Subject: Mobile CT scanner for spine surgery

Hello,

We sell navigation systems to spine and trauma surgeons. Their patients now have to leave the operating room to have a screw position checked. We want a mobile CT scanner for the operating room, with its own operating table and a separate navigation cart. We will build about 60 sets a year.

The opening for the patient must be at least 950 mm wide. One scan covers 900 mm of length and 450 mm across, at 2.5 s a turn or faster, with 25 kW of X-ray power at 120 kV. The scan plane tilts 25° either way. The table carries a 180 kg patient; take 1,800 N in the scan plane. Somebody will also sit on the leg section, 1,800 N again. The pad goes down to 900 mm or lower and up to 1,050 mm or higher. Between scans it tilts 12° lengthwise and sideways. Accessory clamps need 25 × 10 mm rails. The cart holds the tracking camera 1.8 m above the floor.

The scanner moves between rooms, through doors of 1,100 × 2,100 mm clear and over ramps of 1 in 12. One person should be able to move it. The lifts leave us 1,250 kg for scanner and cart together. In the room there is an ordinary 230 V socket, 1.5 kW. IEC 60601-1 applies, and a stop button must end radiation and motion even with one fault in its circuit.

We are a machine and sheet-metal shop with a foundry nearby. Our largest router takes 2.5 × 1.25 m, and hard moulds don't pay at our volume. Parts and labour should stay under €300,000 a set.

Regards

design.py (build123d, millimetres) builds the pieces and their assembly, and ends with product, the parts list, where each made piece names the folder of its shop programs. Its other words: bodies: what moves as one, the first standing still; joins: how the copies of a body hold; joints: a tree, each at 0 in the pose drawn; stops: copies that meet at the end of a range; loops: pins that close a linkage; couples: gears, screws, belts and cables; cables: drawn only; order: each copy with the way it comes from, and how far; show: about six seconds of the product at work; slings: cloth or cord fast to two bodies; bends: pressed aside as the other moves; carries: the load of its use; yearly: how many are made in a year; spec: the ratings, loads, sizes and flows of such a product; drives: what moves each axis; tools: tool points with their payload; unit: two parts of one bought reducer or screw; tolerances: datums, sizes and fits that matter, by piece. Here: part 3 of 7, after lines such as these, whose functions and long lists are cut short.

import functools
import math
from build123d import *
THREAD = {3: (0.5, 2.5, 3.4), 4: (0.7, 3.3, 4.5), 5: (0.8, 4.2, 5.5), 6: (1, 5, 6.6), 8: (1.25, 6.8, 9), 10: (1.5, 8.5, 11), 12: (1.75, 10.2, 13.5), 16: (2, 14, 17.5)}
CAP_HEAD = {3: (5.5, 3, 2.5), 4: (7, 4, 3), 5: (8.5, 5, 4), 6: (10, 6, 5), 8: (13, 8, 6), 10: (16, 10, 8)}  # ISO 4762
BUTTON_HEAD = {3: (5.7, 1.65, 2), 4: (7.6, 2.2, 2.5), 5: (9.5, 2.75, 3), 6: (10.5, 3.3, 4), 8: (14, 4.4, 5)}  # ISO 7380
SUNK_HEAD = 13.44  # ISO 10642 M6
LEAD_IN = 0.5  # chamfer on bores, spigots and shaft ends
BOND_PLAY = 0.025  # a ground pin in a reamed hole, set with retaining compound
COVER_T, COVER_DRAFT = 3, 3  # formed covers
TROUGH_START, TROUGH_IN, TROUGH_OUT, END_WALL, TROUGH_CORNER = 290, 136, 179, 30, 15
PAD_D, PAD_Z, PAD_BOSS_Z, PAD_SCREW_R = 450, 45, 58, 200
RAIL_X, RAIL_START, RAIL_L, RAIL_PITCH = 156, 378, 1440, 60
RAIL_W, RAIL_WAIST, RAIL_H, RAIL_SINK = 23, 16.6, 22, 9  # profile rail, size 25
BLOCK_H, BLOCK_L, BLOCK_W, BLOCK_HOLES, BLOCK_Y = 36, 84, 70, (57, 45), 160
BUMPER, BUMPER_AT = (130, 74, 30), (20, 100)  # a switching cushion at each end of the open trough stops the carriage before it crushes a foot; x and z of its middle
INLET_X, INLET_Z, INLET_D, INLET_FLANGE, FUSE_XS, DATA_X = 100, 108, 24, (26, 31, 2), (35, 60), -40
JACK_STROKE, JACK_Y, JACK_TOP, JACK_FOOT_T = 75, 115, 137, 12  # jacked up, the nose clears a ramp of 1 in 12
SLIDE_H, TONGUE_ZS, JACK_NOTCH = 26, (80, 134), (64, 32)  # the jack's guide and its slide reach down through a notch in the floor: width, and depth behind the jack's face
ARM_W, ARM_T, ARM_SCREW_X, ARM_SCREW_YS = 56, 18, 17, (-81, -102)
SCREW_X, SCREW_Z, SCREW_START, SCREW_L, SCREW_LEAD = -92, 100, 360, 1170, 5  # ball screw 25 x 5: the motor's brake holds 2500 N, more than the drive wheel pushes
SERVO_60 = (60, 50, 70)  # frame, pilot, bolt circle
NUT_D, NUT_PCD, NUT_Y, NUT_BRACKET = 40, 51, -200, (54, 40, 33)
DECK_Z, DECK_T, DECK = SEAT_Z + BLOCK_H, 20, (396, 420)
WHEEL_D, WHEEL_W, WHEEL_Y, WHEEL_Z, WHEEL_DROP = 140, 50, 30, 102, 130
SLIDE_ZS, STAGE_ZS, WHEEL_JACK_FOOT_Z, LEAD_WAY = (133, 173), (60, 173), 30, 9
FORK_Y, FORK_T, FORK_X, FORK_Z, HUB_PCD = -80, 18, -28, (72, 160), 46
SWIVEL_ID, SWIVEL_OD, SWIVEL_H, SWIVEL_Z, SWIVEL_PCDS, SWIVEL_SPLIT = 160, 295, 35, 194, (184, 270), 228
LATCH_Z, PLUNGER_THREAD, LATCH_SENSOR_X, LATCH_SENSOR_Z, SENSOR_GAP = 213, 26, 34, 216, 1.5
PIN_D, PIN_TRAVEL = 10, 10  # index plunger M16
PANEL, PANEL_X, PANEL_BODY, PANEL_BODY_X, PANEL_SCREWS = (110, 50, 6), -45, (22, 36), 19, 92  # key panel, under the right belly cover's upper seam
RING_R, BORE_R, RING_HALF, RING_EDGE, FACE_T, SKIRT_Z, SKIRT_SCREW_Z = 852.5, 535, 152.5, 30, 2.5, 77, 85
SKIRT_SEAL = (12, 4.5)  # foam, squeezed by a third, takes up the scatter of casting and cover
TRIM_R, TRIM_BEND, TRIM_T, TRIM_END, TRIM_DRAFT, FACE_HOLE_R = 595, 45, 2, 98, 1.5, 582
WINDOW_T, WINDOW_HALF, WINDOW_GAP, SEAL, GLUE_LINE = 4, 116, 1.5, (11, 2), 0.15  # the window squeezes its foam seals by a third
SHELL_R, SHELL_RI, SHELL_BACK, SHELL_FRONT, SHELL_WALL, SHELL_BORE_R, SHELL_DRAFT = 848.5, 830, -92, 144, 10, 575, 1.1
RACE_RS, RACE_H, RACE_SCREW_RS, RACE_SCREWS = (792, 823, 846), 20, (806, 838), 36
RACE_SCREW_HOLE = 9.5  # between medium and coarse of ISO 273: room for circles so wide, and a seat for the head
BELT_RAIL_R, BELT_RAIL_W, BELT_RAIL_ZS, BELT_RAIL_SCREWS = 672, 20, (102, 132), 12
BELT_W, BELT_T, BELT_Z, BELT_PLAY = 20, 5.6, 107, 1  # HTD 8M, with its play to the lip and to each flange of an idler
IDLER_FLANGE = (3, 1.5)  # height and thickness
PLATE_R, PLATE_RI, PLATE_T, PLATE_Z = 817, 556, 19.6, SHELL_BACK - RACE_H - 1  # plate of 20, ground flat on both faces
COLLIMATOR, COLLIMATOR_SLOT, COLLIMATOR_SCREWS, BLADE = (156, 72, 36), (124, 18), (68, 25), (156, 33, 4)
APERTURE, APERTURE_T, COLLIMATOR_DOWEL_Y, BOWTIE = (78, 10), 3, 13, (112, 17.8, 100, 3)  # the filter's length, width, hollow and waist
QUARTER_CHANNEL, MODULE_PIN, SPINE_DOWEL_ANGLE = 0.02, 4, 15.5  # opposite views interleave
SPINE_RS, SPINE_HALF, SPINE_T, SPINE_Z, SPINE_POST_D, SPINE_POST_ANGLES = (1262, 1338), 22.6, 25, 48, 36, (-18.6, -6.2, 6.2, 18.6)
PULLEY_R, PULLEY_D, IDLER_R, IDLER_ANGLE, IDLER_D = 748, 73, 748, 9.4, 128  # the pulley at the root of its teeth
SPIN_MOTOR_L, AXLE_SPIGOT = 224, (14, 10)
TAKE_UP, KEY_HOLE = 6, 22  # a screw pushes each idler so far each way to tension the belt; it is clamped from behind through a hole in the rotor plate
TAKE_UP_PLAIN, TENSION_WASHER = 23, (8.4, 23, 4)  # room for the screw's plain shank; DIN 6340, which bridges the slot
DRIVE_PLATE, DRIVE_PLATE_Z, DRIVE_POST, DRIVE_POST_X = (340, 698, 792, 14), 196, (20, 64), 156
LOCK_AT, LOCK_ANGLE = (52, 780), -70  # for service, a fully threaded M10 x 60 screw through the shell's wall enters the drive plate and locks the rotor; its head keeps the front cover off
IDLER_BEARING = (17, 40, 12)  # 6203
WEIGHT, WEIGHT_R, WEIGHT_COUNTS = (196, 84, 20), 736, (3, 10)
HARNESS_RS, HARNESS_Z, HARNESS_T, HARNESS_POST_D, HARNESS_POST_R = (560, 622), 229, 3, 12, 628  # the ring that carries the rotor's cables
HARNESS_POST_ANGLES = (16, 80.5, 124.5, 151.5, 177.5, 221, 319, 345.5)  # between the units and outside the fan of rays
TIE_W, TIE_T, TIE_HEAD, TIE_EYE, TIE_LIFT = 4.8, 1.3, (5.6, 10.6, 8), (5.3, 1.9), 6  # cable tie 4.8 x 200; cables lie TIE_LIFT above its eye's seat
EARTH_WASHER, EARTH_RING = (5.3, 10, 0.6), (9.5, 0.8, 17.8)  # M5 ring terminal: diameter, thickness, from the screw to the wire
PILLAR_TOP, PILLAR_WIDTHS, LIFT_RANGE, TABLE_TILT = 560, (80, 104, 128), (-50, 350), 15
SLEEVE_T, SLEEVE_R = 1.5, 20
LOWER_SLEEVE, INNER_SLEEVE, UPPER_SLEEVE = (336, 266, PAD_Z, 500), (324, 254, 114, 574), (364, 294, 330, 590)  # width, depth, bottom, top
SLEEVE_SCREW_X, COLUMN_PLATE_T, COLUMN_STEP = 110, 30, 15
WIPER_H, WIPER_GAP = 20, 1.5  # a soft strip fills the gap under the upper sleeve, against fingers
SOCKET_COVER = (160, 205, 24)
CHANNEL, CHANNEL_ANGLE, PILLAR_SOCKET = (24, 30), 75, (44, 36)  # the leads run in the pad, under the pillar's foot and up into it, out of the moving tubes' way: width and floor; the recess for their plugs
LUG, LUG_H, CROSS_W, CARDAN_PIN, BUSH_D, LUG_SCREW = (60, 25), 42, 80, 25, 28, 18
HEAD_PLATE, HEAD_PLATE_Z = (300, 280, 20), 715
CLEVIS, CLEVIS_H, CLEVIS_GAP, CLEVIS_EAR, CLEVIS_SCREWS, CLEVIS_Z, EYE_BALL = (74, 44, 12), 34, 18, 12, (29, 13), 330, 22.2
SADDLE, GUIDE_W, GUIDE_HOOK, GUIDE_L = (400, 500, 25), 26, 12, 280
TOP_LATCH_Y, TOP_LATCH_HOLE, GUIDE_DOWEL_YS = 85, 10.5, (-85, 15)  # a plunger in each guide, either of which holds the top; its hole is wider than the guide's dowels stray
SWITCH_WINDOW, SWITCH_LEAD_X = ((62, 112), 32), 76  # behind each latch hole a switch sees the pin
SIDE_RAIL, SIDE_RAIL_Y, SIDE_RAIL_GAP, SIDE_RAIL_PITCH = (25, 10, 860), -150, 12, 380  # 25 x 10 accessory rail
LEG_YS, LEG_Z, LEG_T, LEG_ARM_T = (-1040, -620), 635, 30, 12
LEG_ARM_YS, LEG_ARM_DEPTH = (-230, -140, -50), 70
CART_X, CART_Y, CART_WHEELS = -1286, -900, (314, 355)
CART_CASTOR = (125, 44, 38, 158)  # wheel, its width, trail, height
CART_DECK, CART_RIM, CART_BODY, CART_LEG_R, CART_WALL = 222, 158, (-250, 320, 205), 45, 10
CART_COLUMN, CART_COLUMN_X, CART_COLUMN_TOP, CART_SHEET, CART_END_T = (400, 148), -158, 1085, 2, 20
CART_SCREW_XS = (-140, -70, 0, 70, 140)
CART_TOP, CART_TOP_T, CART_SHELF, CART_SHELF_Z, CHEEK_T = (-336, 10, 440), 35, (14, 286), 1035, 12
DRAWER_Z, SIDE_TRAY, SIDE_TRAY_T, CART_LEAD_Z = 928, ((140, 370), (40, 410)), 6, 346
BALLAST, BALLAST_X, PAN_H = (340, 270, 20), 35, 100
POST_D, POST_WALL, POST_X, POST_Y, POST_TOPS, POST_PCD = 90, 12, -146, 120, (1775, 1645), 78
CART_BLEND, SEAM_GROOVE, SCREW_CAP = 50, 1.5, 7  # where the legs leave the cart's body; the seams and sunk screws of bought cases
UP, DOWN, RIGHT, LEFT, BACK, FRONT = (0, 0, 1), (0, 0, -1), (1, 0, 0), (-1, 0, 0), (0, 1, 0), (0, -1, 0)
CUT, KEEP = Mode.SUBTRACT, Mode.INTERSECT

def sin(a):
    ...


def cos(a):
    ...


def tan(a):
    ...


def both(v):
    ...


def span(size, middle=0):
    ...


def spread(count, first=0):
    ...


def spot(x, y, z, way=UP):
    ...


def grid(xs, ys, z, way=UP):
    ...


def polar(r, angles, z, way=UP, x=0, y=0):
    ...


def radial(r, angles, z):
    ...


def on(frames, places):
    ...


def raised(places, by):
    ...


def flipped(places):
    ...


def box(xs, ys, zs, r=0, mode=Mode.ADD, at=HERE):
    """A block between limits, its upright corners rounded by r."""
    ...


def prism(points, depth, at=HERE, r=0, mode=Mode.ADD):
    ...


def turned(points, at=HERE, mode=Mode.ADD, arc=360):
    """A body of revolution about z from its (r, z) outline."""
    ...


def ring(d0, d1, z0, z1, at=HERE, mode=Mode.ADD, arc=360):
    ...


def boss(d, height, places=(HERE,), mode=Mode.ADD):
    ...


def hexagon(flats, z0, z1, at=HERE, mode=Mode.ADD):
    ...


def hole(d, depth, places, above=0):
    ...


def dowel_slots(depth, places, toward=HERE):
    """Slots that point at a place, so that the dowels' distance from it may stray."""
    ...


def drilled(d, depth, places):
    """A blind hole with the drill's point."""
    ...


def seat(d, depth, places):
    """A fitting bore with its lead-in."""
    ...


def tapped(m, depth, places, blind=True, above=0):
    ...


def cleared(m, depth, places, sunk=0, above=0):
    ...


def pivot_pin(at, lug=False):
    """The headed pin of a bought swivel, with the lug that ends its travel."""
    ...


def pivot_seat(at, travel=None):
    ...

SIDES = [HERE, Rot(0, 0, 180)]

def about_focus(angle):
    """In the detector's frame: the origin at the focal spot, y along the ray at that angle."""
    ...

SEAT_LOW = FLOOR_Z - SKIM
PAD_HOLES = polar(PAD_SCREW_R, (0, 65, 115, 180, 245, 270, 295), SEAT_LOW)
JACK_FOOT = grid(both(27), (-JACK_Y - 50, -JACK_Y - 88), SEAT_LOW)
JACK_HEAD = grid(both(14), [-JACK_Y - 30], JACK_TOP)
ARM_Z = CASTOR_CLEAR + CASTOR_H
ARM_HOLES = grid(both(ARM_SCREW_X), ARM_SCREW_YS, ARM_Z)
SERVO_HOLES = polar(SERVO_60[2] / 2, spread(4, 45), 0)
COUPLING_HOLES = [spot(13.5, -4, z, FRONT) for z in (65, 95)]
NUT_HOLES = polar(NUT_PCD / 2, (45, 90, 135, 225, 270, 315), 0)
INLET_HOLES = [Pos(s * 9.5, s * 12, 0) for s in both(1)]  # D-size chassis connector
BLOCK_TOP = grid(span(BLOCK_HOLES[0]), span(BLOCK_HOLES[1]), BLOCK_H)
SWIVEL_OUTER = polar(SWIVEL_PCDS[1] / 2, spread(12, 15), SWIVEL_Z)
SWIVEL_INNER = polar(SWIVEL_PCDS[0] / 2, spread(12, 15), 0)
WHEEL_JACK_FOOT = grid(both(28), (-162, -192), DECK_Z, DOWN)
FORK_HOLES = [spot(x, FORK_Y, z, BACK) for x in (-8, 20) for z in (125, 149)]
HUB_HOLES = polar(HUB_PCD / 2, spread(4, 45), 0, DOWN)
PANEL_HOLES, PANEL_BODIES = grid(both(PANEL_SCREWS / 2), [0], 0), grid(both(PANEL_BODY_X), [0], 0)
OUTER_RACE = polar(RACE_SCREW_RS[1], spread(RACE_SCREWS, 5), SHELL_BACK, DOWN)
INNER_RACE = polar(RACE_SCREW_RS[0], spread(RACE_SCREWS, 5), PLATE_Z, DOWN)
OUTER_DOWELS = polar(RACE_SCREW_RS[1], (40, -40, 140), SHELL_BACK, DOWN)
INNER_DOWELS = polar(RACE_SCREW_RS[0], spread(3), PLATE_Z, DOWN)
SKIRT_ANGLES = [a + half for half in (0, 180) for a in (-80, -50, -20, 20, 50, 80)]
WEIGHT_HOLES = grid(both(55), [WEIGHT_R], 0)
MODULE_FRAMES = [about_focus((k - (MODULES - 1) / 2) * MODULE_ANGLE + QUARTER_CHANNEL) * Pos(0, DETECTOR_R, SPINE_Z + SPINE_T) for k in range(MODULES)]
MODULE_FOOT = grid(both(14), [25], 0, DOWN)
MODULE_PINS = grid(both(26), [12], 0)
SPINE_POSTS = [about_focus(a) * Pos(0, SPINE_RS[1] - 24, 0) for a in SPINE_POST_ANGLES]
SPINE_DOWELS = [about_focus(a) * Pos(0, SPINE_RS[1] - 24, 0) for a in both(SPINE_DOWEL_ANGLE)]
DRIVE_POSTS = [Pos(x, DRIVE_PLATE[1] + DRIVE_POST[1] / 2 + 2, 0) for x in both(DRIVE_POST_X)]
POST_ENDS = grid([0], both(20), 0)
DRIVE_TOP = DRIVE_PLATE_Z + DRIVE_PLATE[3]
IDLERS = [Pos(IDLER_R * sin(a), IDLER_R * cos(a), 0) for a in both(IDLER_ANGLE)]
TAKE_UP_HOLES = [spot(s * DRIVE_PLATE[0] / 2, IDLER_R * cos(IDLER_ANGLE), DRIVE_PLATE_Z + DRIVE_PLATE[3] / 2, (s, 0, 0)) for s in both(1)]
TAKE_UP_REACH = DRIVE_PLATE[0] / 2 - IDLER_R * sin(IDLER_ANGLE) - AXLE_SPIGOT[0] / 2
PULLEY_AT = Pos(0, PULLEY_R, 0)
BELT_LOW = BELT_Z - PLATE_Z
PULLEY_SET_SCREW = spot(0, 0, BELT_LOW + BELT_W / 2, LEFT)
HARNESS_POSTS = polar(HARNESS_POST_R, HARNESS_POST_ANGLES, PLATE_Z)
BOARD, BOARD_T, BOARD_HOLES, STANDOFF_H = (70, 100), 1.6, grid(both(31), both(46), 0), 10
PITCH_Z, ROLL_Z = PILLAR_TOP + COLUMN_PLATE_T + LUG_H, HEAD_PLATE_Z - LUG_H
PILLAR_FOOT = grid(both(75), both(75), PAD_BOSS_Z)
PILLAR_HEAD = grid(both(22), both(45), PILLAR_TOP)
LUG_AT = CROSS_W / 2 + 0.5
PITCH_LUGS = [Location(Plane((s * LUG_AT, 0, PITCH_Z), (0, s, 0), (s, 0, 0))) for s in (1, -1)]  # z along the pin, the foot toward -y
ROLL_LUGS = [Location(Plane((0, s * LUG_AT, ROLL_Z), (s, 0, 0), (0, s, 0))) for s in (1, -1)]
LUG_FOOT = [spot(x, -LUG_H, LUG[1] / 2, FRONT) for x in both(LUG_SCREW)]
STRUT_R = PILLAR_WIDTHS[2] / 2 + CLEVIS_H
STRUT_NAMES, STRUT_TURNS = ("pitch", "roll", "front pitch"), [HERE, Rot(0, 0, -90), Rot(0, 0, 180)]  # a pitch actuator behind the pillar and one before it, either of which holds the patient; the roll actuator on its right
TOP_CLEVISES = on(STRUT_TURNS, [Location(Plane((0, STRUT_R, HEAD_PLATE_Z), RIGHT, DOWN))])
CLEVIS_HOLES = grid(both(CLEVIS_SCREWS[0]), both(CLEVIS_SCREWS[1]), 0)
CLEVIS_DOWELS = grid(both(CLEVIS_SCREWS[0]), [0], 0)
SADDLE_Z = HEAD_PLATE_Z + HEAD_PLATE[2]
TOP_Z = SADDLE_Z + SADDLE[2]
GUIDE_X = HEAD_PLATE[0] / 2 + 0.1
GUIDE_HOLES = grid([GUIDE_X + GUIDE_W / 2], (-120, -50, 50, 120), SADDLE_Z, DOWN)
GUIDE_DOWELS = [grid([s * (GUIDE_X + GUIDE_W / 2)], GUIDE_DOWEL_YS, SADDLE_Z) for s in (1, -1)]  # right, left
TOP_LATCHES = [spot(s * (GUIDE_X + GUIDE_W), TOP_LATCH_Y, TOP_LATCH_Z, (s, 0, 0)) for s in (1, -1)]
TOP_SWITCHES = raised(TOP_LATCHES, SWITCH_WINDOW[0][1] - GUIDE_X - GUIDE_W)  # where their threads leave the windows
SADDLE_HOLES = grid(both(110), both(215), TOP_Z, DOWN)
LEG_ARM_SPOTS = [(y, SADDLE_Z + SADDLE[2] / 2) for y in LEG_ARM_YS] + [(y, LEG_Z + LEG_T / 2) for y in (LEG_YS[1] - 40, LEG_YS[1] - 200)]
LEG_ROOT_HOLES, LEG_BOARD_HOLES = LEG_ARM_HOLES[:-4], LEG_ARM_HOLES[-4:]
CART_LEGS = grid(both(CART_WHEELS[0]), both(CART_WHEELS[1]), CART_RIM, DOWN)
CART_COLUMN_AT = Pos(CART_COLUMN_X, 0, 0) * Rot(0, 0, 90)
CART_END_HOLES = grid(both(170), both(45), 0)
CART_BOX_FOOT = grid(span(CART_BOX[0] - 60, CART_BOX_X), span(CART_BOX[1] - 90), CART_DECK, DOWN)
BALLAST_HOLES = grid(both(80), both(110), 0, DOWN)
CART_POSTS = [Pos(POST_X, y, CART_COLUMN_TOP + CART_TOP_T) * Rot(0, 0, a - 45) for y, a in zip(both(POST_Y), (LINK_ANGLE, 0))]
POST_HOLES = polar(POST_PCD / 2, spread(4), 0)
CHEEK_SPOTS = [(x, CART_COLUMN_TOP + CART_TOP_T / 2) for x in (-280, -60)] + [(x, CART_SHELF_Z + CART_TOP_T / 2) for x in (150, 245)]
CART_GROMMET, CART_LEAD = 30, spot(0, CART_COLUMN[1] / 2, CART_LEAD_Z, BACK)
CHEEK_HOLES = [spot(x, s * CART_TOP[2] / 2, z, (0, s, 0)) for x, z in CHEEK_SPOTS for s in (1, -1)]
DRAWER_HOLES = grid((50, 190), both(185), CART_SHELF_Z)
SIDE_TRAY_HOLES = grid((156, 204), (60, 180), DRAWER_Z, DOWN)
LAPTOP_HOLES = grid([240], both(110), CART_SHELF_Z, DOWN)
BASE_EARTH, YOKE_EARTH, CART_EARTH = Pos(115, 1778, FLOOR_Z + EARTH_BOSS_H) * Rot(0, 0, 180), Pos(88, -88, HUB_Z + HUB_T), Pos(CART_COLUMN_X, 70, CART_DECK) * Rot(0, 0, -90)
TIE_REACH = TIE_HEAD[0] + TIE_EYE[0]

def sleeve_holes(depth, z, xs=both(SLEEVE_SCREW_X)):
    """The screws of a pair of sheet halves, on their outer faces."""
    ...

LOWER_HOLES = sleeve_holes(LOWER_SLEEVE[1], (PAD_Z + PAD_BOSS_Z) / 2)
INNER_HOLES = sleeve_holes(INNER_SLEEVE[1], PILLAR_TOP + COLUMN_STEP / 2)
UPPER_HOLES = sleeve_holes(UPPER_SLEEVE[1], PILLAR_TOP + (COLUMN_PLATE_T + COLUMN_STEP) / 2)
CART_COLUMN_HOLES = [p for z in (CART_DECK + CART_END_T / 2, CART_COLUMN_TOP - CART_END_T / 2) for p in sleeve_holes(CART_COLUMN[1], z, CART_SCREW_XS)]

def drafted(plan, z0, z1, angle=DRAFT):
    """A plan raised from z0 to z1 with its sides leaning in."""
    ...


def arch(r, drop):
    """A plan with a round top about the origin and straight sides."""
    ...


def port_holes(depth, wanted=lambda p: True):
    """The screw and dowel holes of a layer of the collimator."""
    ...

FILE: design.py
def make_collimator():
    with BuildPart() as housing:
        box(span(COLLIMATOR[0]), span(COLLIMATOR[1]), (0, COLLIMATOR[2]), 8)
        box(span(COLLIMATOR_SLOT[0]), span(COLLIMATOR_SLOT[1]), (0, COLLIMATOR[2]), 7, CUT)
        port_holes(COLLIMATOR[2])
    return housing.part


def make_bowtie_filter():
    """It thins the fan toward its edges, where the patient is thinner."""
    length, width, hollow, waist = BOWTIE
    with BuildPart() as bowtie:
        with BuildSketch() as outline:
            with BuildLine():
                Polyline((-hollow / 2, COLLIMATOR[2]), (-length / 2, COLLIMATOR[2]), (-length / 2, 0), (length / 2, 0), (length / 2, COLLIMATOR[2]), (hollow / 2, COLLIMATOR[2]))
                ThreePointArc((hollow / 2, COLLIMATOR[2]), (0, waist), (-hollow / 2, COLLIMATOR[2]))
            make_face()
        extrude(outline.sketch, width, dir=UP)
    return bowtie.part


def make_detector_spine():
    with BuildPart() as spine:
        ring(2 * SPINE_RS[0], 2 * SPINE_RS[1], SPINE_Z, SPINE_Z + SPINE_T, about_focus(90 - SPINE_HALF), arc=2 * SPINE_HALF)
        fillet(spine.edges().filter_by(Axis.Z), 6)
        cleared(5, SPINE_T, raised(on(MODULE_FRAMES, MODULE_FOOT), SPINE_T), sunk=6)
        tapped(8, SPINE_T, raised(SPINE_POSTS, SPINE_Z + SPINE_T), blind=False)
        hole(10, SPINE_T, raised(SPINE_DOWELS, SPINE_Z + SPINE_T))
        drilled(MODULE_PIN, 8, on(MODULE_FRAMES, MODULE_PINS))
    return spine.part


def make_spine_post():
    r, c = SPINE_POST_D / 2, LEAD_IN
    with BuildPart() as post:
        turned([(4.5, 0), (r - c, 0), (r, c), (r, SPINE_Z - c), (r - c, SPINE_Z), (4.5, SPINE_Z)])
    return post.part


def make_balance_weight():
    with BuildPart() as weight:
        box(span(WEIGHT[0]), span(WEIGHT[1], WEIGHT_R), (0, WEIGHT[2]), 10)
        cleared(10, WEIGHT[2], raised(WEIGHT_HOLES, WEIGHT[2]))
    return weight.part


def make_drive_post():
    with BuildPart() as post:
        box(span(DRIVE_POST[0]), span(DRIVE_POST[1]), (0, DRIVE_PLATE_Z))
        tapped(8, 20, flipped(POST_ENDS) + raised(POST_ENDS, DRIVE_PLATE_Z))
    return post.part


def make_drive_plate():
    length, y0, y1, t = DRIVE_PLATE
    with BuildPart() as plate:
        prism([(-length / 2, y0), (length / 2, y0), (length / 2, y1 - 20), (length / 2 - 60, y1), (60 - length / 2, y1), (-length / 2, y1 - 20)], t, Pos(0, 0, DRIVE_PLATE_Z), 8)
        seat(SERVO_60[1], t, [PULLEY_AT * spot(0, 0, DRIVE_TOP)])
        cleared(5, t, raised(on([PULLEY_AT], SERVO_HOLES), DRIVE_TOP), sunk=6)
        cleared(8, t, raised(on(DRIVE_POSTS, POST_ENDS), DRIVE_TOP), sunk=8)
        cleared(10, t, [spot(*LOCK_AT, DRIVE_TOP)])
        with BuildSketch(Plane.XY.offset(DRIVE_TOP)) as slots:
            with Locations(*IDLERS):
                SlotCenterToCenter(2 * TAKE_UP, AXLE_SPIGOT[0] + 0.2)
        extrude(slots.sketch, -t, mode=CUT)
        tapped(6, TAKE_UP_REACH, TAKE_UP_HOLES, blind=False)
        cleared(6, TAKE_UP_PLAIN, TAKE_UP_HOLES)
    return plate.part


IDLER_Z = BELT_LOW + (BELT_W - IDLER_BEARING[2]) / 2  # underside of the idler's bearing, which lies in the belt's middle


def make_idler():
    (high, t), r, bore, c = IDLER_FLANGE, IDLER_D / 2, IDLER_BEARING[1] / 2 - 0.01, LEAD_IN
    z0, z1 = BELT_LOW - BELT_PLAY, BELT_LOW + BELT_W + BELT_PLAY
    with BuildPart() as idler:
        turned([(bore - 3, z0 - t), (r + high, z0 - t), (r + high, z0), (r, z0), (r, z1), (r + high, z1), (r + high, z1 + t), (bore + c, z1 + t), (bore, z1 + t - c), (bore, IDLER_Z), (bore - 3, IDLER_Z)])
        hole(22, z1 - z0 + 2 * t, polar(42, spread(8, 22.5), z1 + t))
    return idler.part


def make_idler_axle():
    r, c, foot, top = IDLER_BEARING[0] / 2 - 0.01, LEAD_IN, 14, IDLER_Z + IDLER_BEARING[2] - 0.3
    spigot, low = AXLE_SPIGOT[0] / 2, DRIVE_TOP - AXLE_SPIGOT[1]
    with BuildPart() as axle:
        turned([(0, low), (spigot - c, low), (spigot, low + c), (spigot, DRIVE_TOP), (foot, DRIVE_TOP), (foot, IDLER_Z - 3), (11.5, IDLER_Z - 3), (11.5, IDLER_Z), (r, IDLER_Z), (r, top - c), (r - c, top), (0, top)])
        tapped(8, top - low, [Pos(0, 0, top)], blind=False)
    return axle.part


def make_harness_post():
    with BuildPart() as post:
        boss(HARNESS_POST_D, HARNESS_Z)
        tapped(6, 13, [spot(0, 0, 0, DOWN), Pos(0, 0, HARNESS_Z)])
    return post.part


def make_harness_ring():
    with BuildPart() as plate:
        with BuildSketch(Plane.XY.offset(PLATE_Z + HARNESS_Z)) as plan:
            Circle(HARNESS_RS[1])
            Circle(HARNESS_RS[0], mode=CUT)
            for a in HARNESS_POST_ANGLES:
                with Locations(Rot(0, 0, a) * Pos(HARNESS_POST_R - 12, 0)):
                    SlotCenterToCenter(24, 16)
        extrude(plan.sketch, HARNESS_T)
        cleared(6, HARNESS_T, raised(HARNESS_POSTS, HARNESS_Z + HARNESS_T))
    return plate.part


# Table
def sleeve_plan(size, inset=0):
    return span(size[0] - 2 * inset), span(size[1] - 2 * inset)


def sleeve_half(width, depth, z0, z1, holes, t=SLEEVE_T, r=SLEEVE_R, m=4):
    """One of two bent halves that close to a rounded box."""
    with BuildPart() as half:
        box(span(width), span(depth), (z0, z1), r)
        box(span(width - 2 * t), span(depth - 2 * t), (z0, z1), r - t, CUT)
        box(both(width), (0.3, depth), (z0, z1), mode=KEEP)
        cleared(m, t, [p for p in holes if p.position.Y > 0])
    return half.part


def make_lower_sleeve():
    return sleeve_half(*LOWER_SLEEVE, LOWER_HOLES)


def make_inner_sleeve():
    return sleeve_half(*INNER_SLEEVE, INNER_HOLES)


def make_upper_sleeve():
    return sleeve_half(*UPPER_SLEEVE, UPPER_HOLES)


def make_column_pad():
    with BuildPart() as pad:
        boss(PAD_D, PAD_Z - SEAT_LOW, [Pos(0, 0, SEAT_LOW)])
        box(*sleeve_plan(LOWER_SLEEVE, SLEEVE_T), (PAD_Z, PAD_BOSS_Z), SLEEVE_R)
        cleared(10, PAD_Z - SEAT_LOW, raised(PAD_HOLES, PAD_Z - SEAT_LOW), sunk=11)
        tapped(10, 22, PILLAR_FOOT)
        tapped(4, 9, raised(LOWER_HOLES, -SLEEVE_T))
        box((-CHANNEL[0] / 2, PAD_D), span(CHANNEL[0]), (CHANNEL[1], PAD_BOSS_Z), 11, CUT, Rot(0, 0, CHANNEL_ANGLE))
    return pad.part


def socket_cover_body(inset, low):
    w, h, t = SOCKET_COVER
    grow = -low * tan(COVER_DRAFT) - inset
    with BuildPart() as cover:
        add(drafted(rounded(w + 2 * grow, h + 2 * grow, 16 + grow), low, t - inset, COVER_DRAFT))
        fillet(cover.edges().group_by(Axis.Z)[-1], 9 - inset)
    return cover.part


def rounded(w, h, r):
    with BuildSketch() as plan:
        RectangleRounded(w, h, r)
    return plan.sketch


def make_column_guard():
    with BuildPart() as guard:
        add(socket_cover_body(0, 0))
        add(socket_cover_body(COVER_T, -10), mode=CUT)
    return guard.part


def make_column_plate():
    top = PILLAR_TOP + COLUMN_PLATE_T
    with BuildPart() as plate:
        box(*sleeve_plan(UPPER_SLEEVE, SLEEVE_T), (PILLAR_TOP + COLUMN_STEP, top), SLEEVE_R)
        box(*sleeve_plan(INNER_SLEEVE, SLEEVE_T), (PILLAR_TOP, PILLAR_TOP + COLUMN_STEP), SLEEVE_R)
        hole(48, COLUMN_PLATE_T, on(STRUT_TURNS, [spot(0, STRUT_R, top)]))
        hole(14, COLUMN_PLATE_T, grid(both(SWITCH_LEAD_X), [TOP_LATCH_Y], top))
        cleared(10, COLUMN_PLATE_T, raised(PILLAR_HEAD, COLUMN_PLATE_T) + raised(on(PITCH_LUGS, LUG_FOOT), COLUMN_PLATE_T), sunk=11)
        tapped(4, 9, raised(INNER_HOLES + UPPER_HOLES, -SLEEVE_T))
    return plate.part


def make_cardan_lug():
    with BuildPart() as lug:
        extrude(arch(LUG[0] / 2, LUG_H), LUG[1])
        seat(BUSH_D, LUG[1], [Pos(0, 0, LUG[1])])
        tapped(10, 20, LUG_FOOT)
    return lug.part


CROSS_SET_SCREWS = [spot(26, -CROSS_W / 2, PITCH_Z, FRONT), spot(-CROSS_W / 2, 0, ROLL_Z, LEFT)]  # the key passes beside the front strut


def make_cardan_cross():
    with BuildPart() as cross:
        box(span(CROSS_W), span(CROSS_W), (PITCH_Z - 22, ROLL_Z + 22), 6)
        hole(CARDAN_PIN, CROSS_W, [spot(CROSS_W / 2, 0, PITCH_Z, RIGHT), spot(0, CROSS_W / 2, ROLL_Z, BACK)])
        tapped(8, CROSS_W / 2 - 6, CROSS_SET_SCREWS, blind=False)
    return cross.part


CARDAN_PIN_HALF = LUG_AT + LUG[1]


def make_cardan_pin():
    r, c, z = CARDAN_PIN / 2 - 0.01, 1, CARDAN_PIN_HALF
    with BuildPart() as pin:
        turned([(0, -z), (r - c, -z), (r, c - z), (r, z - c), (r - c, z), (0, z)])
    return pin.part


def make_clevis():
    with BuildPart() as clevis:
        box(span(CLEVIS[0]), span(CLEVIS[1]), (0, CLEVIS[2]), 4)
        for s in both(1):
            box((s * CLEVIS_GAP / 2, s * (CLEVIS_GAP / 2 + CLEVIS_EAR)), both(15), (0, CLEVIS_H + 14))
        cleared(8, CLEVIS[2], raised(CLEVIS_HOLES, CLEVIS[2]))
        hole(8, CLEVIS[2], raised(CLEVIS_DOWELS[:1], CLEVIS[2]))  # on the pillar, dowels take the thrust
        dowel_slots(CLEVIS[2], raised(CLEVIS_DOWELS[1:], CLEVIS[2]), CLEVIS_DOWELS[0])
        hole(12, CLEVIS_EAR, [spot(CLEVIS_GAP / 2 + CLEVIS_EAR, 0, CLEVIS_H, RIGHT)])
        tapped(10, CLEVIS_EAR, [spot(-CLEVIS_GAP / 2, 0, CLEVIS_H, RIGHT)], blind=False)
    return clevis.part

def make_head_plate():
    w, d, t = HEAD_PLATE
    with BuildPart() as plate:
        box(span(w), span(d), (HEAD_PLATE_Z, SADDLE_Z), 24)
        hole(50, t, [Pos(0, 0, SADDLE_Z)])
        cleared(10, t, raised(on(ROLL_LUGS, LUG_FOOT), t), sunk=11)
        tapped(8, t, on(TOP_CLEVISES, CLEVIS_HOLES), blind=False)
        for s in both(1):
            box([s * x for x in SWITCH_WINDOW[0]], span(SWITCH_WINDOW[1], TOP_LATCH_Y), (HEAD_PLATE_Z, SADDLE_Z), 9, CUT)
        drilled(TOP_LATCH_HOLE, PIN_TRAVEL + 4, raised(TOP_LATCHES, w / 2 - GUIDE_X - GUIDE_W))
        tapped(8, w / 2 - SWITCH_WINDOW[0][1], flipped(TOP_SWITCHES), blind=False)
    return plate.part


def make_saddle():
    with BuildPart() as saddle:
        box(span(SADDLE[0]), span(SADDLE[1]), (SADDLE_Z, TOP_Z), 8)
        for y in both(105):
            box(both(80), span(130, y), (SADDLE_Z, TOP_Z), 24, CUT)
        tapped(8, SADDLE[2], on(SIDES, GUIDE_HOLES), blind=False)
        hole(8, SADDLE[2], raised(GUIDE_DOWELS[0] + GUIDE_DOWELS[1], SADDLE[2]))
        cleared(10, SADDLE[2], raised(SADDLE_HOLES, SADDLE[2]), sunk=11)
        tapped(10, 20, LEG_ROOT_HOLES)
        hole(10, SADDLE[2], [spot(x, -HEAD_PLATE[1] / 2 - 5, TOP_Z) for x in both(105)])  # stop pins
    return saddle.part


def make_table_guide():
    low = HEAD_PLATE_Z - 0.1
    with BuildPart() as guide:
        prism([(GUIDE_X, SADDLE_Z), (GUIDE_X, low), (GUIDE_X - GUIDE_HOOK, low), (GUIDE_X - GUIDE_HOOK, low - 14), (GUIDE_X + GUIDE_W, low - 14), (GUIDE_X + GUIDE_W, SADDLE_Z)], GUIDE_L, Location(Plane.XZ.offset(-GUIDE_L / 2)))
        cleared(8, SADDLE_Z - low + 14, raised(GUIDE_HOLES, SADDLE_Z - low + 14), sunk=9)
        tapped(16, GUIDE_W, TOP_LATCHES[:1], blind=False)
        hole(8, 14, GUIDE_DOWELS[0])
    return guide.part


def make_left_guide():
    return mirror(make_table_guide(), Plane.YZ)


def make_side_rail():
    h, t, length = SIDE_RAIL
    with BuildPart() as rail:
        box(span(length), span(h), (0, t))
        with Locations(*grid((-SIDE_RAIL_PITCH, 0, SIDE_RAIL_PITCH), [0], t)):
            CounterSinkHole(THREAD[6][2] / 2, SUNK_HEAD / 2, counter_sink_angle=90)
    return rail.part


def make_leg_arm():
    top, knee, root, end = TOP_Z - 1, LEG_YS[1], LEG_ARM_YS[0], LEG_ARM_YS[-1] + 22
    with BuildPart() as arm:
        prism([(end, top), (knee + 110, top), (knee + 10, LEG_Z + 46), (knee - 225, LEG_Z + 36), (knee - 225, LEG_Z), (knee + 40, LEG_Z), (knee + 140, top - 58), (root, top - LEG_ARM_DEPTH), (end, top - 30)], LEG_ARM_T, r=10)
        cleared(10, LEG_ARM_T, [spot(y, z, LEG_ARM_T) for y, z in LEG_ARM_SPOTS])
    return arm.part


# Navigation cart
def cart_plan(inset, short=0, inward=0):
    x0, x1, half = CART_BODY
    with BuildSketch() as plan:
        with Locations(((x0 + x1) / 2, 0)):
            Rectangle(x1 - x0 - 2 * inset, 2 * (half - inset))
        for sx, sy in ((1, 1), (1, -1), (-1, 1), (-1, -1)):
            root, tip = Vector(x1 - 62 if sx > 0 else x0 + 70, sy * (half - 75 - inward)), Vector(sx * CART_WHEELS[0], sy * CART_WHEELS[1])
            tip -= (tip - root).normalized() * short
            SlotCenterPoint((root + tip) / 2, tip, 2 * (CART_LEG_R - inset))
        for y in both(half - inset):
            fillet(plan.vertices().filter_by(lambda v: abs(v.Y - y) < 0.01).sort_by_distance(((x0 + x1) / 2, y, 0))[:2], CART_BLEND + inset)
    return plan.sketch


def cart_body():
    with BuildPart() as base:
        add(drafted(cart_plan(0), CART_RIM, CART_DECK, 3))
        fillet(base.faces().sort_by(Axis.Z)[-1].edges(), 12)
    return base.part


def cart_room():
    with BuildPart() as room:
        add(drafted(cart_plan(CART_WALL + 2, CART_LEG_R + CART_WALL + 4, 6), CART_RIM, CART_DECK - 2 * CART_WALL, 3))
        fillet(room.edges().group_by(Axis.Z)[-1], 4)
    return room.part


def make_cart_base():
    deck = 2 * CART_WALL
    with BuildPart() as base:
        add(cart_body())
        add(cart_room(), mode=CUT)
        tapped(16, 22, CART_LEGS)
        tapped(8, deck, raised(on([CART_COLUMN_AT], CART_END_HOLES), CART_DECK), blind=False)
        tapped(10, deck, on([Pos(BALLAST_X, 0, CART_DECK - deck)], BALLAST_HOLES), blind=False)
        cleared(8, deck, raised(CART_BOX_FOOT, deck))
        hole(24, deck, [Pos(CART_COLUMN_X, 0, CART_DECK)])
        tapped(5, 10, [CART_EARTH])
    return base.part


def make_ballast():
    with BuildPart() as plate:
        box(span(BALLAST[0]), span(BALLAST[1]), (-BALLAST[2], 0), 30)
        cleared(10, BALLAST[2], raised(BALLAST_HOLES, BALLAST[2]))
    return plate.part


def make_cart_column():
    with BuildPart() as half:
        add(sleeve_half(*CART_COLUMN, CART_DECK + 0.5, CART_COLUMN_TOP - 0.5, CART_COLUMN_HOLES, CART_SHEET, 12, 6))
        hole(CART_GROMMET, CART_SHEET, [CART_LEAD])
    return half.part


def make_column_end():
    with BuildPart() as plate:
        box(*sleeve_plan(CART_COLUMN, CART_SHEET), (0, CART_END_T), 12)
        box(both(145), both(30), (0, CART_END_T), 14, CUT)
        cleared(8, CART_END_T, raised(CART_END_HOLES, CART_END_T))
        tapped(6, 13, raised(sleeve_holes(CART_COLUMN[1], CART_END_T / 2, CART_SCREW_XS), -CART_SHEET))
    return plate.part


def make_cart_top():
    x0, x1, w = CART_TOP
    top = CART_COLUMN_TOP + CART_TOP_T
    with BuildPart() as plate:
        box((x0, x1), span(w), (CART_COLUMN_TOP, top), 14)
        box((x0 + 28, x0 + 76), span(w - 80), (CART_COLUMN_TOP, top), 22, CUT)  # the push handle
        tapped(8, 20, flipped(raised(on([CART_COLUMN_AT], CART_END_HOLES), CART_COLUMN_TOP)))
        cleared(6, CART_TOP_T, raised(flipped(on(CART_POSTS, POST_HOLES)), CART_TOP_T), sunk=7)
        hole(40, CART_TOP_T, CART_POSTS)
        tapped(6, 16, CHEEK_HOLES[:4])
    return plate.part


def make_cart_shelf():
    top = CART_SHELF_Z + CART_TOP_T
    with BuildPart() as shelf:
        box(CART_SHELF, span(CART_TOP[2]), (CART_SHELF_Z, top), 14)
        box((CART_SHELF[0] + 14, CART_SHELF[1] - 14), span(CART_TOP[2] - 44), (CART_SHELF_Z + 15, top), 14, CUT)
        cleared(5, 15, raised(DRAWER_HOLES, 15), sunk=6)
        cleared(5, 15, LAPTOP_HOLES)
        tapped(6, 15, CHEEK_HOLES[4:])
    return shelf.part


def make_side_tray():
    with BuildPart() as plate:
        box(*SIDE_TRAY, (DRAWER_Z - SIDE_TRAY_T, DRAWER_Z), 20)
        cleared(5, SIDE_TRAY_T, raised(SIDE_TRAY_HOLES, SIDE_TRAY_T))
    return plate.part


def make_cart_cheek():
    high, low, t = CART_COLUMN_TOP, CART_SHELF_Z, CART_TOP_T
    x0, x1, x2, x3 = CART_TOP[0] + 14, CART_TOP[1] - 20, 120, CART_SHELF[1] - 14
    with BuildPart() as cheek:
        prism([(x0, high), (x1 - 8, high), (x2 - 8, low), (x3, low), (x3, low + t), (x2, low + t), (x1, high + t), (x0, high + t)], CHEEK_T, r=12)
        cleared(6, CHEEK_T, [spot(x, z, CHEEK_T) for x, z in CHEEK_SPOTS])
    return cheek.part


def cart_post(top):
    length = top - CART_COLUMN_TOP - CART_TOP_T
    with BuildPart() as post:
        ring(POST_D - 2 * POST_WALL, POST_D, 0, length)
        tapped(6, 18, flipped(POST_HOLES) + raised(POST_HOLES, length))
    return post.part


def make_camera_post():
    return cart_post(POST_TOPS[0])


def make_monitor_post():
    return cart_post(POST_TOPS[1])


# Bought parts, modelled to their outer sizes
def screw_heads(places, d=SCREW_CAP):
    """The sunk screws of a bought case."""
    for at in places:
        ring(d - 1.5, d, -1, 1, at, CUT)
        hexagon(d / 3, -2, 1, at, CUT)


def make_screw(m, length, button=False):
    d, h, key = (BUTTON_HEAD if button else CAP_HEAD)[m]
    with BuildPart() as screw:
        turned([(0, -length), (m / 2, -length), (m / 2, 0), (d / 2, 0), (d / 2, h * (0.25 if button else 0.9)), (d * (0.3 if button else 0.44), h), (0, h)])
        hexagon(key, h * 0.45, h, mode=CUT)
    return screw.part


def make_side_rail_screw():
    with BuildPart() as screw:
        turned([(0, -35), (3, -35), (3, 3 - SUNK_HEAD / 2), (SUNK_HEAD / 2, 0), (0, 0)])
        hexagon(4, -2.5, 0, mode=CUT)
    return screw.part


def make_set_screw():
    with BuildPart() as screw:
        turned([(0, -20), (2.5, -20), (4, -18.5), (4, 0), (0, 0)])
        hexagon(4, -4, 0, mode=CUT)
    return screw.part


def make_shoulder_screw():
    grip = CLEVIS_GAP + CLEVIS_EAR
    with BuildPart() as screw:
        turned([(0, -grip - 16), (5, -grip - 16), (5, -grip), (5.98, -grip), (5.98, 0), (9, 0), (9, 9), (0, 9)])
        hexagon(6, 4, 9, mode=CUT)
    return screw.part


def make_sleeve(d0, d1, length):
    with BuildPart() as sleeve:
        ring(d0, d1, 0, length)
    return sleeve.part


def make_insert():
    with BuildPart() as insert:
        ring(4, 5, -6, 0)
    return insert.part


def make_dowel(d, length):
    with BuildPart() as pin:
        turned([(0, 0), (d / 2 - 0.6, 0), (d / 2, 1), (d / 2, length - 1), (d / 2 - 0.6, length), (0, length)])
    return pin.part


def make_stop_pin(d, length):
    return make_dowel(d - BOND_PLAY, length)


def make_eye_tie(width):
    """A cable tie closed round cables that lie side by side along y; its screw eye is at the origin."""
    eye, thick = TIE_EYE
    with BuildPart() as tie:
        with BuildSketch(Plane.XZ) as strap:
            with Locations((TIE_REACH + width / 2, TIE_LIFT)):
                SlotOverall(width + 2 * TIE_T, 2 * TIE_LIFT)
                SlotOverall(width, 2 * (TIE_LIFT - TIE_T), mode=CUT)
        extrude(strap.sketch, TIE_W / 2, both=True)
        box((eye, TIE_REACH - 0.3), span(TIE_HEAD[1]), (0, TIE_HEAD[2]), 1.5)
        box((0, eye + 1), span(1.4 * eye), (0, thick))
        boss(2 * eye - 0.2, thick)
        hole(eye, thick, [Pos(0, 0, thick)])
    return tie.part


def make_harness_tie():
    """A cable tie closed round the harness ring and the cables under it."""
    w, h = HARNESS_RS[1] - HARNESS_RS[0] + 0.1, HARNESS_T + 8.4
    with BuildPart() as tie:
        with BuildSketch(Plane.XZ) as strap:
            with Locations((sum(HARNESS_RS) / 2, HARNESS_Z + HARNESS_T - h / 2)):
                RectangleRounded(w + 2 * TIE_T, h + 2 * TIE_T, TIE_T)
                Rectangle(w, h, mode=CUT)
        extrude(strap.sketch, TIE_W / 2, both=True)
        box((HARNESS_RS[1] + 0.5, HARNESS_RS[1] + TIE_HEAD[0]), span(7.9), span(TIE_HEAD[2], HARNESS_Z - 3), 1.5)
    return tie.part


def make_earth_terminal():
    d, t, length = EARTH_RING
    with BuildPart() as terminal:
        boss(d, t)
        box((0, 8), span(3.4), (0, t))
        boss(4.9, length - 7.3, [spot(7.3, 0, 2, RIGHT)])  # crimped barrel in its sleeve
        hole(EARTH_WASHER[0], t, [Pos(0, 0, t)])
    return terminal.part


def make_window_seal():
    (w, t), low = SEAL, TRIM_END + 1
    foot, top = [BORE_R + TRIM_T + (z - TRIM_END) * tan(TRIM_DRAFT) for z in (low, low + w)]
    with BuildPart() as seal:
        turned([(foot, low), (foot + t, low), (top + t, low + w), (top, low + w)])
    return seal.part


def make_skirt_seal():
    w, t = SKIRT_SEAL
    foot, top = [(SHELL_R - z * tan(SHELL_DRAFT), z) for z in span(w, SKIRT_SCREW_Z)]
    with BuildPart() as seal:
        turned([foot, (foot[0] + t, foot[1]), (top[0] + t, top[1]), top])
        cleared(4, 2 * t, radial(RING_R, SKIRT_ANGLES, SKIRT_SCREW_Z))
    return seal.part


def make_sleeve_wiper():
    zs = (UPPER_SLEEVE[2], UPPER_SLEEVE[2] + WIPER_H)
    with BuildPart() as wiper:
        box(*sleeve_plan(UPPER_SLEEVE, SLEEVE_T), zs, SLEEVE_R - SLEEVE_T)
        box(*sleeve_plan(LOWER_SLEEVE, -WIPER_GAP), zs, SLEEVE_R + WIPER_GAP, CUT)
    return wiper.part


def make_bumper():
    with BuildPart() as bumper:
        box(span(BUMPER[0]), span(BUMPER[1]), (0, BUMPER[2]), 8)
        fillet(bumper.edges().group_by(Axis.Z)[-1], 6)
    return bumper.part


def make_standoff():
    with BuildPart() as post:
        hexagon(5.5, 0, STANDOFF_H)
        boss(3, 6, [Pos(0, 0, -6)])
        hole(3, 6, [Pos(0, 0, STANDOFF_H)])
    return post.part


def make_bearing_ring(size, outer):
    """One ring of a shielded ball bearing; the outer one carries the balls and shields."""
    r0, r1, b = size[0] / 2, size[1] / 2, size[2]
    race, lip, groove, gap = r0 + (r1 - r0) * 0.28, r1 - (r1 - r0) * 0.25, (r1 - r0) * 0.1, 0.04 * outer
    track = [(race + gap, b * 0.3), (race - groove + gap, b * 0.5), (race + gap, b * 0.7)]
    with BuildPart() as part:
        turned([(r1, 0), (lip, 0), (lip, 0.5), (race + gap, 0.5), *track, (race + gap, b - 0.5), (lip, b - 0.5), (lip, b), (r1, b)] if outer else [(r0, 0), (race, 0), *track, (race, b), (r0, b)])
    return part.part


def race(back, split, z0, z1, gap):
    """One ring of a large bolted bearing, with the vee of its raceway."""
    middle = (z0 + z1) / 2 + (-0.5 if gap > 0 and z0 < 0 else 0.5 if z0 < 0 else 0)
    turned([(back, z0), (split + 12 * gap, z0), (split + 12 * gap, middle - 5), (split + gap, middle - 5), (split + gap - 4, middle), (split + gap, middle + 5), (split + 12 * gap, middle + 5), (split + 12 * gap, z1), (back, z1)])


def make_swivel_outer():
    with BuildPart() as part:
        race(SWIVEL_OD / 2 - 0.005, SWIVEL_SPLIT / 2, SWIVEL_Z, SWIVEL_Z + SWIVEL_H, 0.03)
        cleared(10, SWIVEL_H, raised(SWIVEL_OUTER, SWIVEL_H), sunk=11)
    return part.part


def make_swivel_inner():
    with BuildPart() as part:
        race(SWIVEL_ID / 2, SWIVEL_SPLIT / 2, SWIVEL_Z, SWIVEL_Z + SWIVEL_H, -0.03)
        hole(10, SWIVEL_H, raised(SWIVEL_INNER, SWIVEL_Z + SWIVEL_H))
    return part.part


def make_outer_race():
    with BuildPart() as part:
        race(RACE_RS[2], RACE_RS[1], SHELL_BACK - RACE_H, SHELL_BACK, 0.03)
        hole(RACE_SCREW_HOLE, RACE_H, raised(OUTER_RACE, RACE_H))
        dowel_slots(RACE_H, raised(OUTER_DOWELS, RACE_H))
    return part.part


def make_inner_race():
    with BuildPart() as part:
        race(RACE_RS[0], RACE_RS[1], PLATE_Z, PLATE_Z + RACE_H, -0.03)
        hole(8, RACE_H, INNER_RACE)
        dowel_slots(13, INNER_DOWELS)
    return part.part


def rail_section(length, play, mode):
    w, n, h = RAIL_W / 2 + play, RAIL_WAIST / 2 + play, RAIL_H
    side = [(w, 0), (w, h * 0.45), (n, h * 0.58), (n, h * 0.68), (w, h * 0.8), (w, h - 1 + play), (w - 1, h + play)]
    prism(side + [(-x, z) for x, z in side[::-1]], length, Location(Plane.XZ.offset(-length / 2)), mode=mode)


def make_rail():
    with BuildPart() as rail:
        rail_section(RAIL_L, 0, Mode.ADD)
        with Locations((0, 0, RAIL_H)), GridLocations(1, RAIL_PITCH, 1, RAIL_L // RAIL_PITCH):
            CounterBoreHole(3.5, 5.5, RAIL_SINK)
    return rail.part


def make_rail_block():
    with BuildPart() as block:
        box(span(47), span(58), (5.5, BLOCK_H))
        box(span(BLOCK_W), span(58), (BLOCK_H - 14, BLOCK_H))
        box(span(45), span(BLOCK_L), (5.5, BLOCK_H - 1.5))  # end caps with wipers
        rail_section(BLOCK_L, 0.05, CUT)
        hole(8, 14, BLOCK_TOP)
    return block.part


def make_ball_screw():
    with BuildPart() as screw:
        turned([(0, -SCREW_L - 16), (10, -SCREW_L - 16), (10, -SCREW_L), (12.5, -SCREW_L), (12.5, 0), (10, 0), (10, 48), (8.5, 48), (8.5, 78), (0, 78)])
    return screw.part


def make_ball_nut():
    with BuildPart() as nut:
        turned([(12.5, -73), (NUT_D / 2 - 0.01, -73), (NUT_D / 2 - 0.01, 0), (31, 0), (31, 12), (12.5, 12)])
        box(both(24), both(40), (-80, 20), mode=KEEP)
        cleared(6, 12, raised(NUT_HOLES, 12))
    return nut.part


def make_lock_nut(m, d, h):
    with BuildPart() as nut:
        turned([(m / 2, 0), (d * 0.44, 0), (d / 2, d * 0.035), (d / 2, h), (m / 2, h)])
        for a in spread(4):
            box((d * 0.46, d), span(d * 0.09), (0, h), mode=CUT, at=Rot(0, 0, a))
    return nut.part


def make_coupling():
    with BuildPart() as coupling:
        turned([(8.5, 56), (19, 56), (19, 74), (16, 74), (16, 86), (19, 86), (19, 104), (7, 104), (7, 80), (8.5, 80)])
        for zs in ((56, 74), (86, 104)):
            box((0, 20), span(1.5), zs, mode=CUT)
        hole(7.4, 16, raised(COUPLING_HOLES, 16))
        cleared(4, 4, COUPLING_HOLES)
        hole(4, 20, COUPLING_HOLES)
    return coupling.part


def servo_body(length):
    """A 60 mm servo behind its flange at z = 0; the shaft points to -z."""
    w = SERVO_60[0] / 2
    box(both(w), both(w), (0, 8), 3)
    prism([(x * cos(a) - y * sin(a), x * sin(a) + y * cos(a)) for a in spread(4) for x, y in ((w, -18), (w, 18), (18, 18))], length)
    boss(SERVO_60[1] - 0.02, 3, [Pos(0, 0, -3)])
    box(both(14), (-w - 14, -w), (length - 60, length - 10), 2)  # power and encoder plugs
    turned([(0, -3), (7.03, -3), (7.03, 20), (12.03, 20), (12.03, length - 40), (0, length - 40)], mode=CUT)


def make_scan_motor():
    with BuildPart() as motor:
        servo_body(140)
        cleared(5, 8, raised(SERVO_HOLES, 8))
    return motor.part


def make_spin_motor():
    with BuildPart() as motor:
        servo_body(SPIN_MOTOR_L)
        box(both(30), both(30), (0, 64), 3)  # planetary head
        hole(14.06, 64, [Pos(0, 0, 20)])
        turned([(0, 20), (12.03, 20), (12.03, 66), (0, 66)], mode=CUT)
        hole(5, 12, flipped(SERVO_HOLES))
    return motor.part


def make_servo_shaft(out, length, flat=False):
    with BuildPart() as shaft:
        turned([(0, -out), (7, -out), (7, 20.05), (12, 20.05), (12, length - 40.05), (0, length - 40.05)])
        if flat:
            box((6, 8), both(8), (-out, 24 - out), mode=CUT)
    return shaft.part


def make_spin_pulley():
    """Flanged in front only. To lay the belt, the rotor is turned to a hatch, and the pulley is drawn off and pushed back inside the belt."""
    r, z0, z1 = PULLEY_D / 2, BELT_LOW, BELT_LOW + BELT_W
    with BuildPart() as pulley:
        turned([(7, z0 - 7), (24, z0 - 7), (24, z0 - 1.2), (r, z0 - 1.2), (r, z1 + 0.2), (r + 7, z1 + 0.2), (r + 7, z1 + 1), (7, z1 + 1)])
        hole(8, r - 5, [PULLEY_SET_SCREW * Pos(0, 0, r)])
    return pulley.part


def belt_loop(out):
    """The belt's path round rail, idler, pulley and idler, out from its toothed face."""
    wheels = [(Vector(), BELT_RAIL_R + out), (IDLERS[1].position, out - IDLER_D / 2 - BELT_T), (PULLEY_AT.position, PULLEY_D / 2 + out), (IDLERS[0].position, out - IDLER_D / 2 - BELT_T)]
    runs = []
    for (a, ra), (b, rb) in zip(wheels, wheels[1:] + wheels[:1]):
        turn = math.degrees(math.atan2((b - a).Y, (b - a).X) - math.acos((ra - rb) / (b - a).length))
        runs.append((a + Vector(cos(turn), sin(turn)) * ra, b + Vector(cos(turn), sin(turn)) * rb))
    with BuildSketch(Plane.XY.offset(BELT_LOW)) as loop:
        with BuildLine():
            for (a, b), (c, _) in zip(runs, runs[1:] + runs[:1]):
                Line(a, b)
                TangentArc(b, c, tangent=b - a)
        make_face()
    return loop.sketch


def make_spin_belt():
    with BuildPart() as belt:
        extrude(belt_loop(BELT_T), BELT_W, dir=UP)
        extrude(belt_loop(0), BELT_W, dir=UP, mode=CUT)
    return belt.part


def jack_tongue(y, z0, z1, play, mode):
    box(both(8 + play), (y - 9, y + 3 * (not play)), (z0, z1), mode=mode)
    box(both(18 + play), (y - 20 - play, y - 8 + play), (z0, z1), mode=mode)


def make_castor_jack():
    with BuildPart() as jack:
        box(both(36), (-JACK_Y - 98, -JACK_Y), (SEAT_LOW, SEAT_LOW + JACK_FOOT_T), 8)
        box(both(30), (-JACK_Y - 40, -JACK_Y), (SEAT_LOW, JACK_TOP), 4)
        box(both(25), (-JACK_Y - 27, -JACK_Y), (TONGUE_ZS[0] - JACK_STROKE - 1, SEAT_LOW), 4)
        boss(36, 116, [spot(0, -JACK_Y - 39, 62, FRONT)])  # gear motor
        jack_tongue(-JACK_Y, TONGUE_ZS[0] - JACK_STROKE, TONGUE_ZS[1], 0.05, CUT)
        cleared(10, JACK_FOOT_T, raised(JACK_FOOT, JACK_FOOT_T))
        hole(5, 12, JACK_HEAD)
    return jack.part


def make_castor_slide():
    with BuildPart() as slide:
        box(span(ARM_W), (3 - JACK_Y, ARM_SCREW_YS[0] + 11), (ARM_Z - SLIDE_H, ARM_Z), 3)
        jack_tongue(-JACK_Y, *TONGUE_ZS, 0, Mode.ADD)
        box(both(9), (0.5 - JACK_Y, 4 - JACK_Y), (ARM_Z, JACK_TOP), mode=CUT)
        hole(8, 20, ARM_HOLES)
    return slide.part


def make_castor_stem(size):
    h = size[3]
    with BuildPart() as stem:
        turned([(0, h - 19), (26, h - 19), (26, h - 7), (0, h - 7)])
        hexagon(36, h - 7, h)
        boss(16, 17, [Pos(0, 0, h)])
        pivot_seat(Pos(0, 0, h - 19))
    return stem.part


def make_castor_fork(size):
    d, w, trail, h = size
    top = h - 19.05
    with BuildPart() as fork:
        boss(54, 4, [Pos(0, 0, top - 4)])
        for x in (w / 2 + 0.5, -w / 2 - 4.5):
            prism([(-14, top), (-14, top - 12), (trail - 9, d / 2 - 11), (trail + 11, d / 2 - 11), (trail + 11, top - 20), (14, top)], 4, Location(Plane.YZ.offset(x)), 3)
        boss(12, w + 12, [spot(-w / 2 - 6, trail, d / 2, RIGHT)])
        pivot_pin(Pos(0, 0, h - 19))
    return fork.part


def make_cart_fork():
    """With a hood, the brake's pedal behind and a guard ahead that pushes cables off the floor."""
    d, w, trail, h = CART_CASTOR
    top, ahead = h - 19.05, -d / 2 - 6
    with BuildPart() as fork:
        add(make_castor_fork(CART_CASTOR))
        boss(76, 9, [Pos(0, 0, top - 10)])
        box(both(18), (trail - 10, trail + 44), (top - 8, top - 2), 8)
        prism([(-20, top - 1), (ahead, top - 1), (ahead, 8), (ahead + 8, 8), (ahead + 8, top - 22), (-20, top - 22)], 28, Location(Plane.YZ.offset(-14)), 3)
    return fork.part

def make_castor_wheel(size):
    r, w = size[0] / 2, size[1] / 2
    with BuildPart() as wheel:
        turned([(6.03, -w), (12, -w), (15, 5 - w), (r - 14, 5 - w), (r - 11, -w), (r, -w), (r, w), (r - 11, w), (r - 14, w - 5), (15, w - 5), (12, w), (6.03, w)])
        fillet(wheel.edges().filter_by(GeomType.CIRCLE).sort_by(SortBy.RADIUS)[-2:], 6)
    return wheel.part


WHEEL_JACK_FACE = FORK_Y - 33


def stage_section(z0, z1, play, mode):
    box(both(21 + play), (WHEEL_JACK_FACE - 20, WHEEL_JACK_FACE), (z0, z1), mode=mode)
    box(both(25 + play), (WHEEL_JACK_FACE - 28 - play, WHEEL_JACK_FACE - 8 + play), (z0, z1), mode=mode)


def make_wheel_jack():
    with BuildPart() as jack:
        box(both(36), (-204, WHEEL_JACK_FACE), (DECK_Z - 10, DECK_Z), 6)
        box(both(30), (WHEEL_JACK_FACE - 40, WHEEL_JACK_FACE), (WHEEL_JACK_FOOT_Z, DECK_Z), 3)
        boss(40, 96, [spot(0, WHEEL_JACK_FACE - 59, DECK_Z - 10, DOWN)])  # gear motor
        stage_section(0, STAGE_ZS[1], 0.05, CUT)
        cleared(8, 10, raised(WHEEL_JACK_FOOT, 10))
    return jack.part


def make_wheel_stage():
    with BuildPart() as stage:
        stage_section(*STAGE_ZS, 0, Mode.ADD)
        jack_tongue(WHEEL_JACK_FACE, SLIDE_ZS[0] - WHEEL_DROP / 2, SLIDE_ZS[1], 0.05, CUT)
    return stage.part


def make_wheel_slide():
    with BuildPart() as slide:
        box(both(30), (FORK_Y - 30, FORK_Y), (116, 162), 3)
        jack_tongue(WHEEL_JACK_FACE, *SLIDE_ZS, 0, Mode.ADD)
        hole(8, 20, FORK_HOLES)
    return slide.part


def hub_outline(play):
    return [(0, 0), (31 + play, 0), (31 + play, 16 - play), (44 + play, 16 - play), (44 + play, 48 + play), (0, 48 + play)]


def make_hub_motor():
    with BuildPart() as motor:
        turned(hub_outline(0))
        boss(20.1, FORK_T - 2, [Pos(0, 0, 2 - FORK_T)])  # pilot, with a socket in its side
        hole(8, 14, HUB_HOLES)
    return motor.part


def make_drive_wheel():
    with BuildPart() as wheel:
        boss(WHEEL_D, WHEEL_W, [Pos(0, 0, -FORK_X - WHEEL_W / 2)])
        fillet(wheel.edges().filter_by(GeomType.CIRCLE), 6)
        turned(hub_outline(0.05), mode=CUT)
    return wheel.part


def make_plunger_body():
    with BuildPart() as body:
        boss(16, PLUNGER_THREAD, [Pos(0, 0, -PLUNGER_THREAD)])
        hexagon(19, 0, 8)
        turned([(0, -30), (5.03, -30), (5.03, -16), (6.6, -16), (6.6, PIN_TRAVEL - 12), (5.03, PIN_TRAVEL - 12), (5.03, 9), (0, 9)], mode=CUT)
    return body.part


def make_plunger_pin():
    tip = -PLUNGER_THREAD - PIN_TRAVEL
    with BuildPart() as pin:
        turned([(0, tip), (4, tip), (5, tip + 1), (5, -16), (6.5, -16), (6.5, -12), (5, -12), (5, 8.3), (8.5, 8.3), (9, 16), (12.5, 24), (12.5, 30), (9, 34), (0, 35)])
    return pin.part


def make_switch_nut():
    with BuildPart() as nut:
        hexagon(13, 0, 4)
        hole(8, 4, [Pos(0, 0, 4)])
    return nut.part


def make_grommet(d, wall):
    with BuildPart() as grommet:
        r, lip = d / 2, 1.5
        turned([(r - 3, -wall - lip), (r, -wall - lip), (r + 0.8, -wall), (r, -wall), (r, 0), (r + 2, 0), (r + 2, lip), (r - 3, lip)])
    return grommet.part


def make_proximity_switch():
    with BuildPart() as switch:
        turned([(0, -50), (3, -50), (3, -46), (4, -46), (4, 0), (0, 0)])
    return switch.part


def make_inlet():
    with BuildPart() as inlet:
        turned([(0, -END_WALL - 14), (INLET_D / 2 - 0.1, -END_WALL - 14), (INLET_D / 2 - 0.1, 8), (0, 8)])
        box(span(INLET_FLANGE[0]), span(INLET_FLANGE[1]), (0, INLET_FLANGE[2]), 3)
        hole(20, 16, [Pos(0, 0, 8)])
        cleared(3, INLET_FLANGE[2], raised(INLET_HOLES, INLET_FLANGE[2]))
        boss(3, 14, polar(5.5, spread(3, 90), -8))
    return inlet.part


def make_data_socket():
    with BuildPart() as socket:
        turned([(0, -END_WALL - 14), (INLET_D / 2 - 0.1, -END_WALL - 14), (INLET_D / 2 - 0.1, 4), (0, 4)])
        box(span(INLET_FLANGE[0]), span(INLET_FLANGE[1]), (0, INLET_FLANGE[2]), 3)
        box(span(12), span(9), (-10, 4), mode=CUT)  # RJ45
        cleared(3, INLET_FLANGE[2], raised(INLET_HOLES, INLET_FLANGE[2]))
    return socket.part


def make_key_panel():
    with BuildPart() as panel:
        box(span(PANEL[0]), span(PANEL[1]), (0, PANEL[2]), 5)
        boss(*PANEL_BODY, flipped(PANEL_BODIES))  # lamp and key switch
        boss(26, 3, raised(PANEL_BODIES, PANEL[2]))
        box(span(10, PANEL_BODY_X), span(2), (0, PANEL[2] + 3), mode=CUT)
        hole(4, PANEL[2], flipped(PANEL_HOLES))
    return panel.part
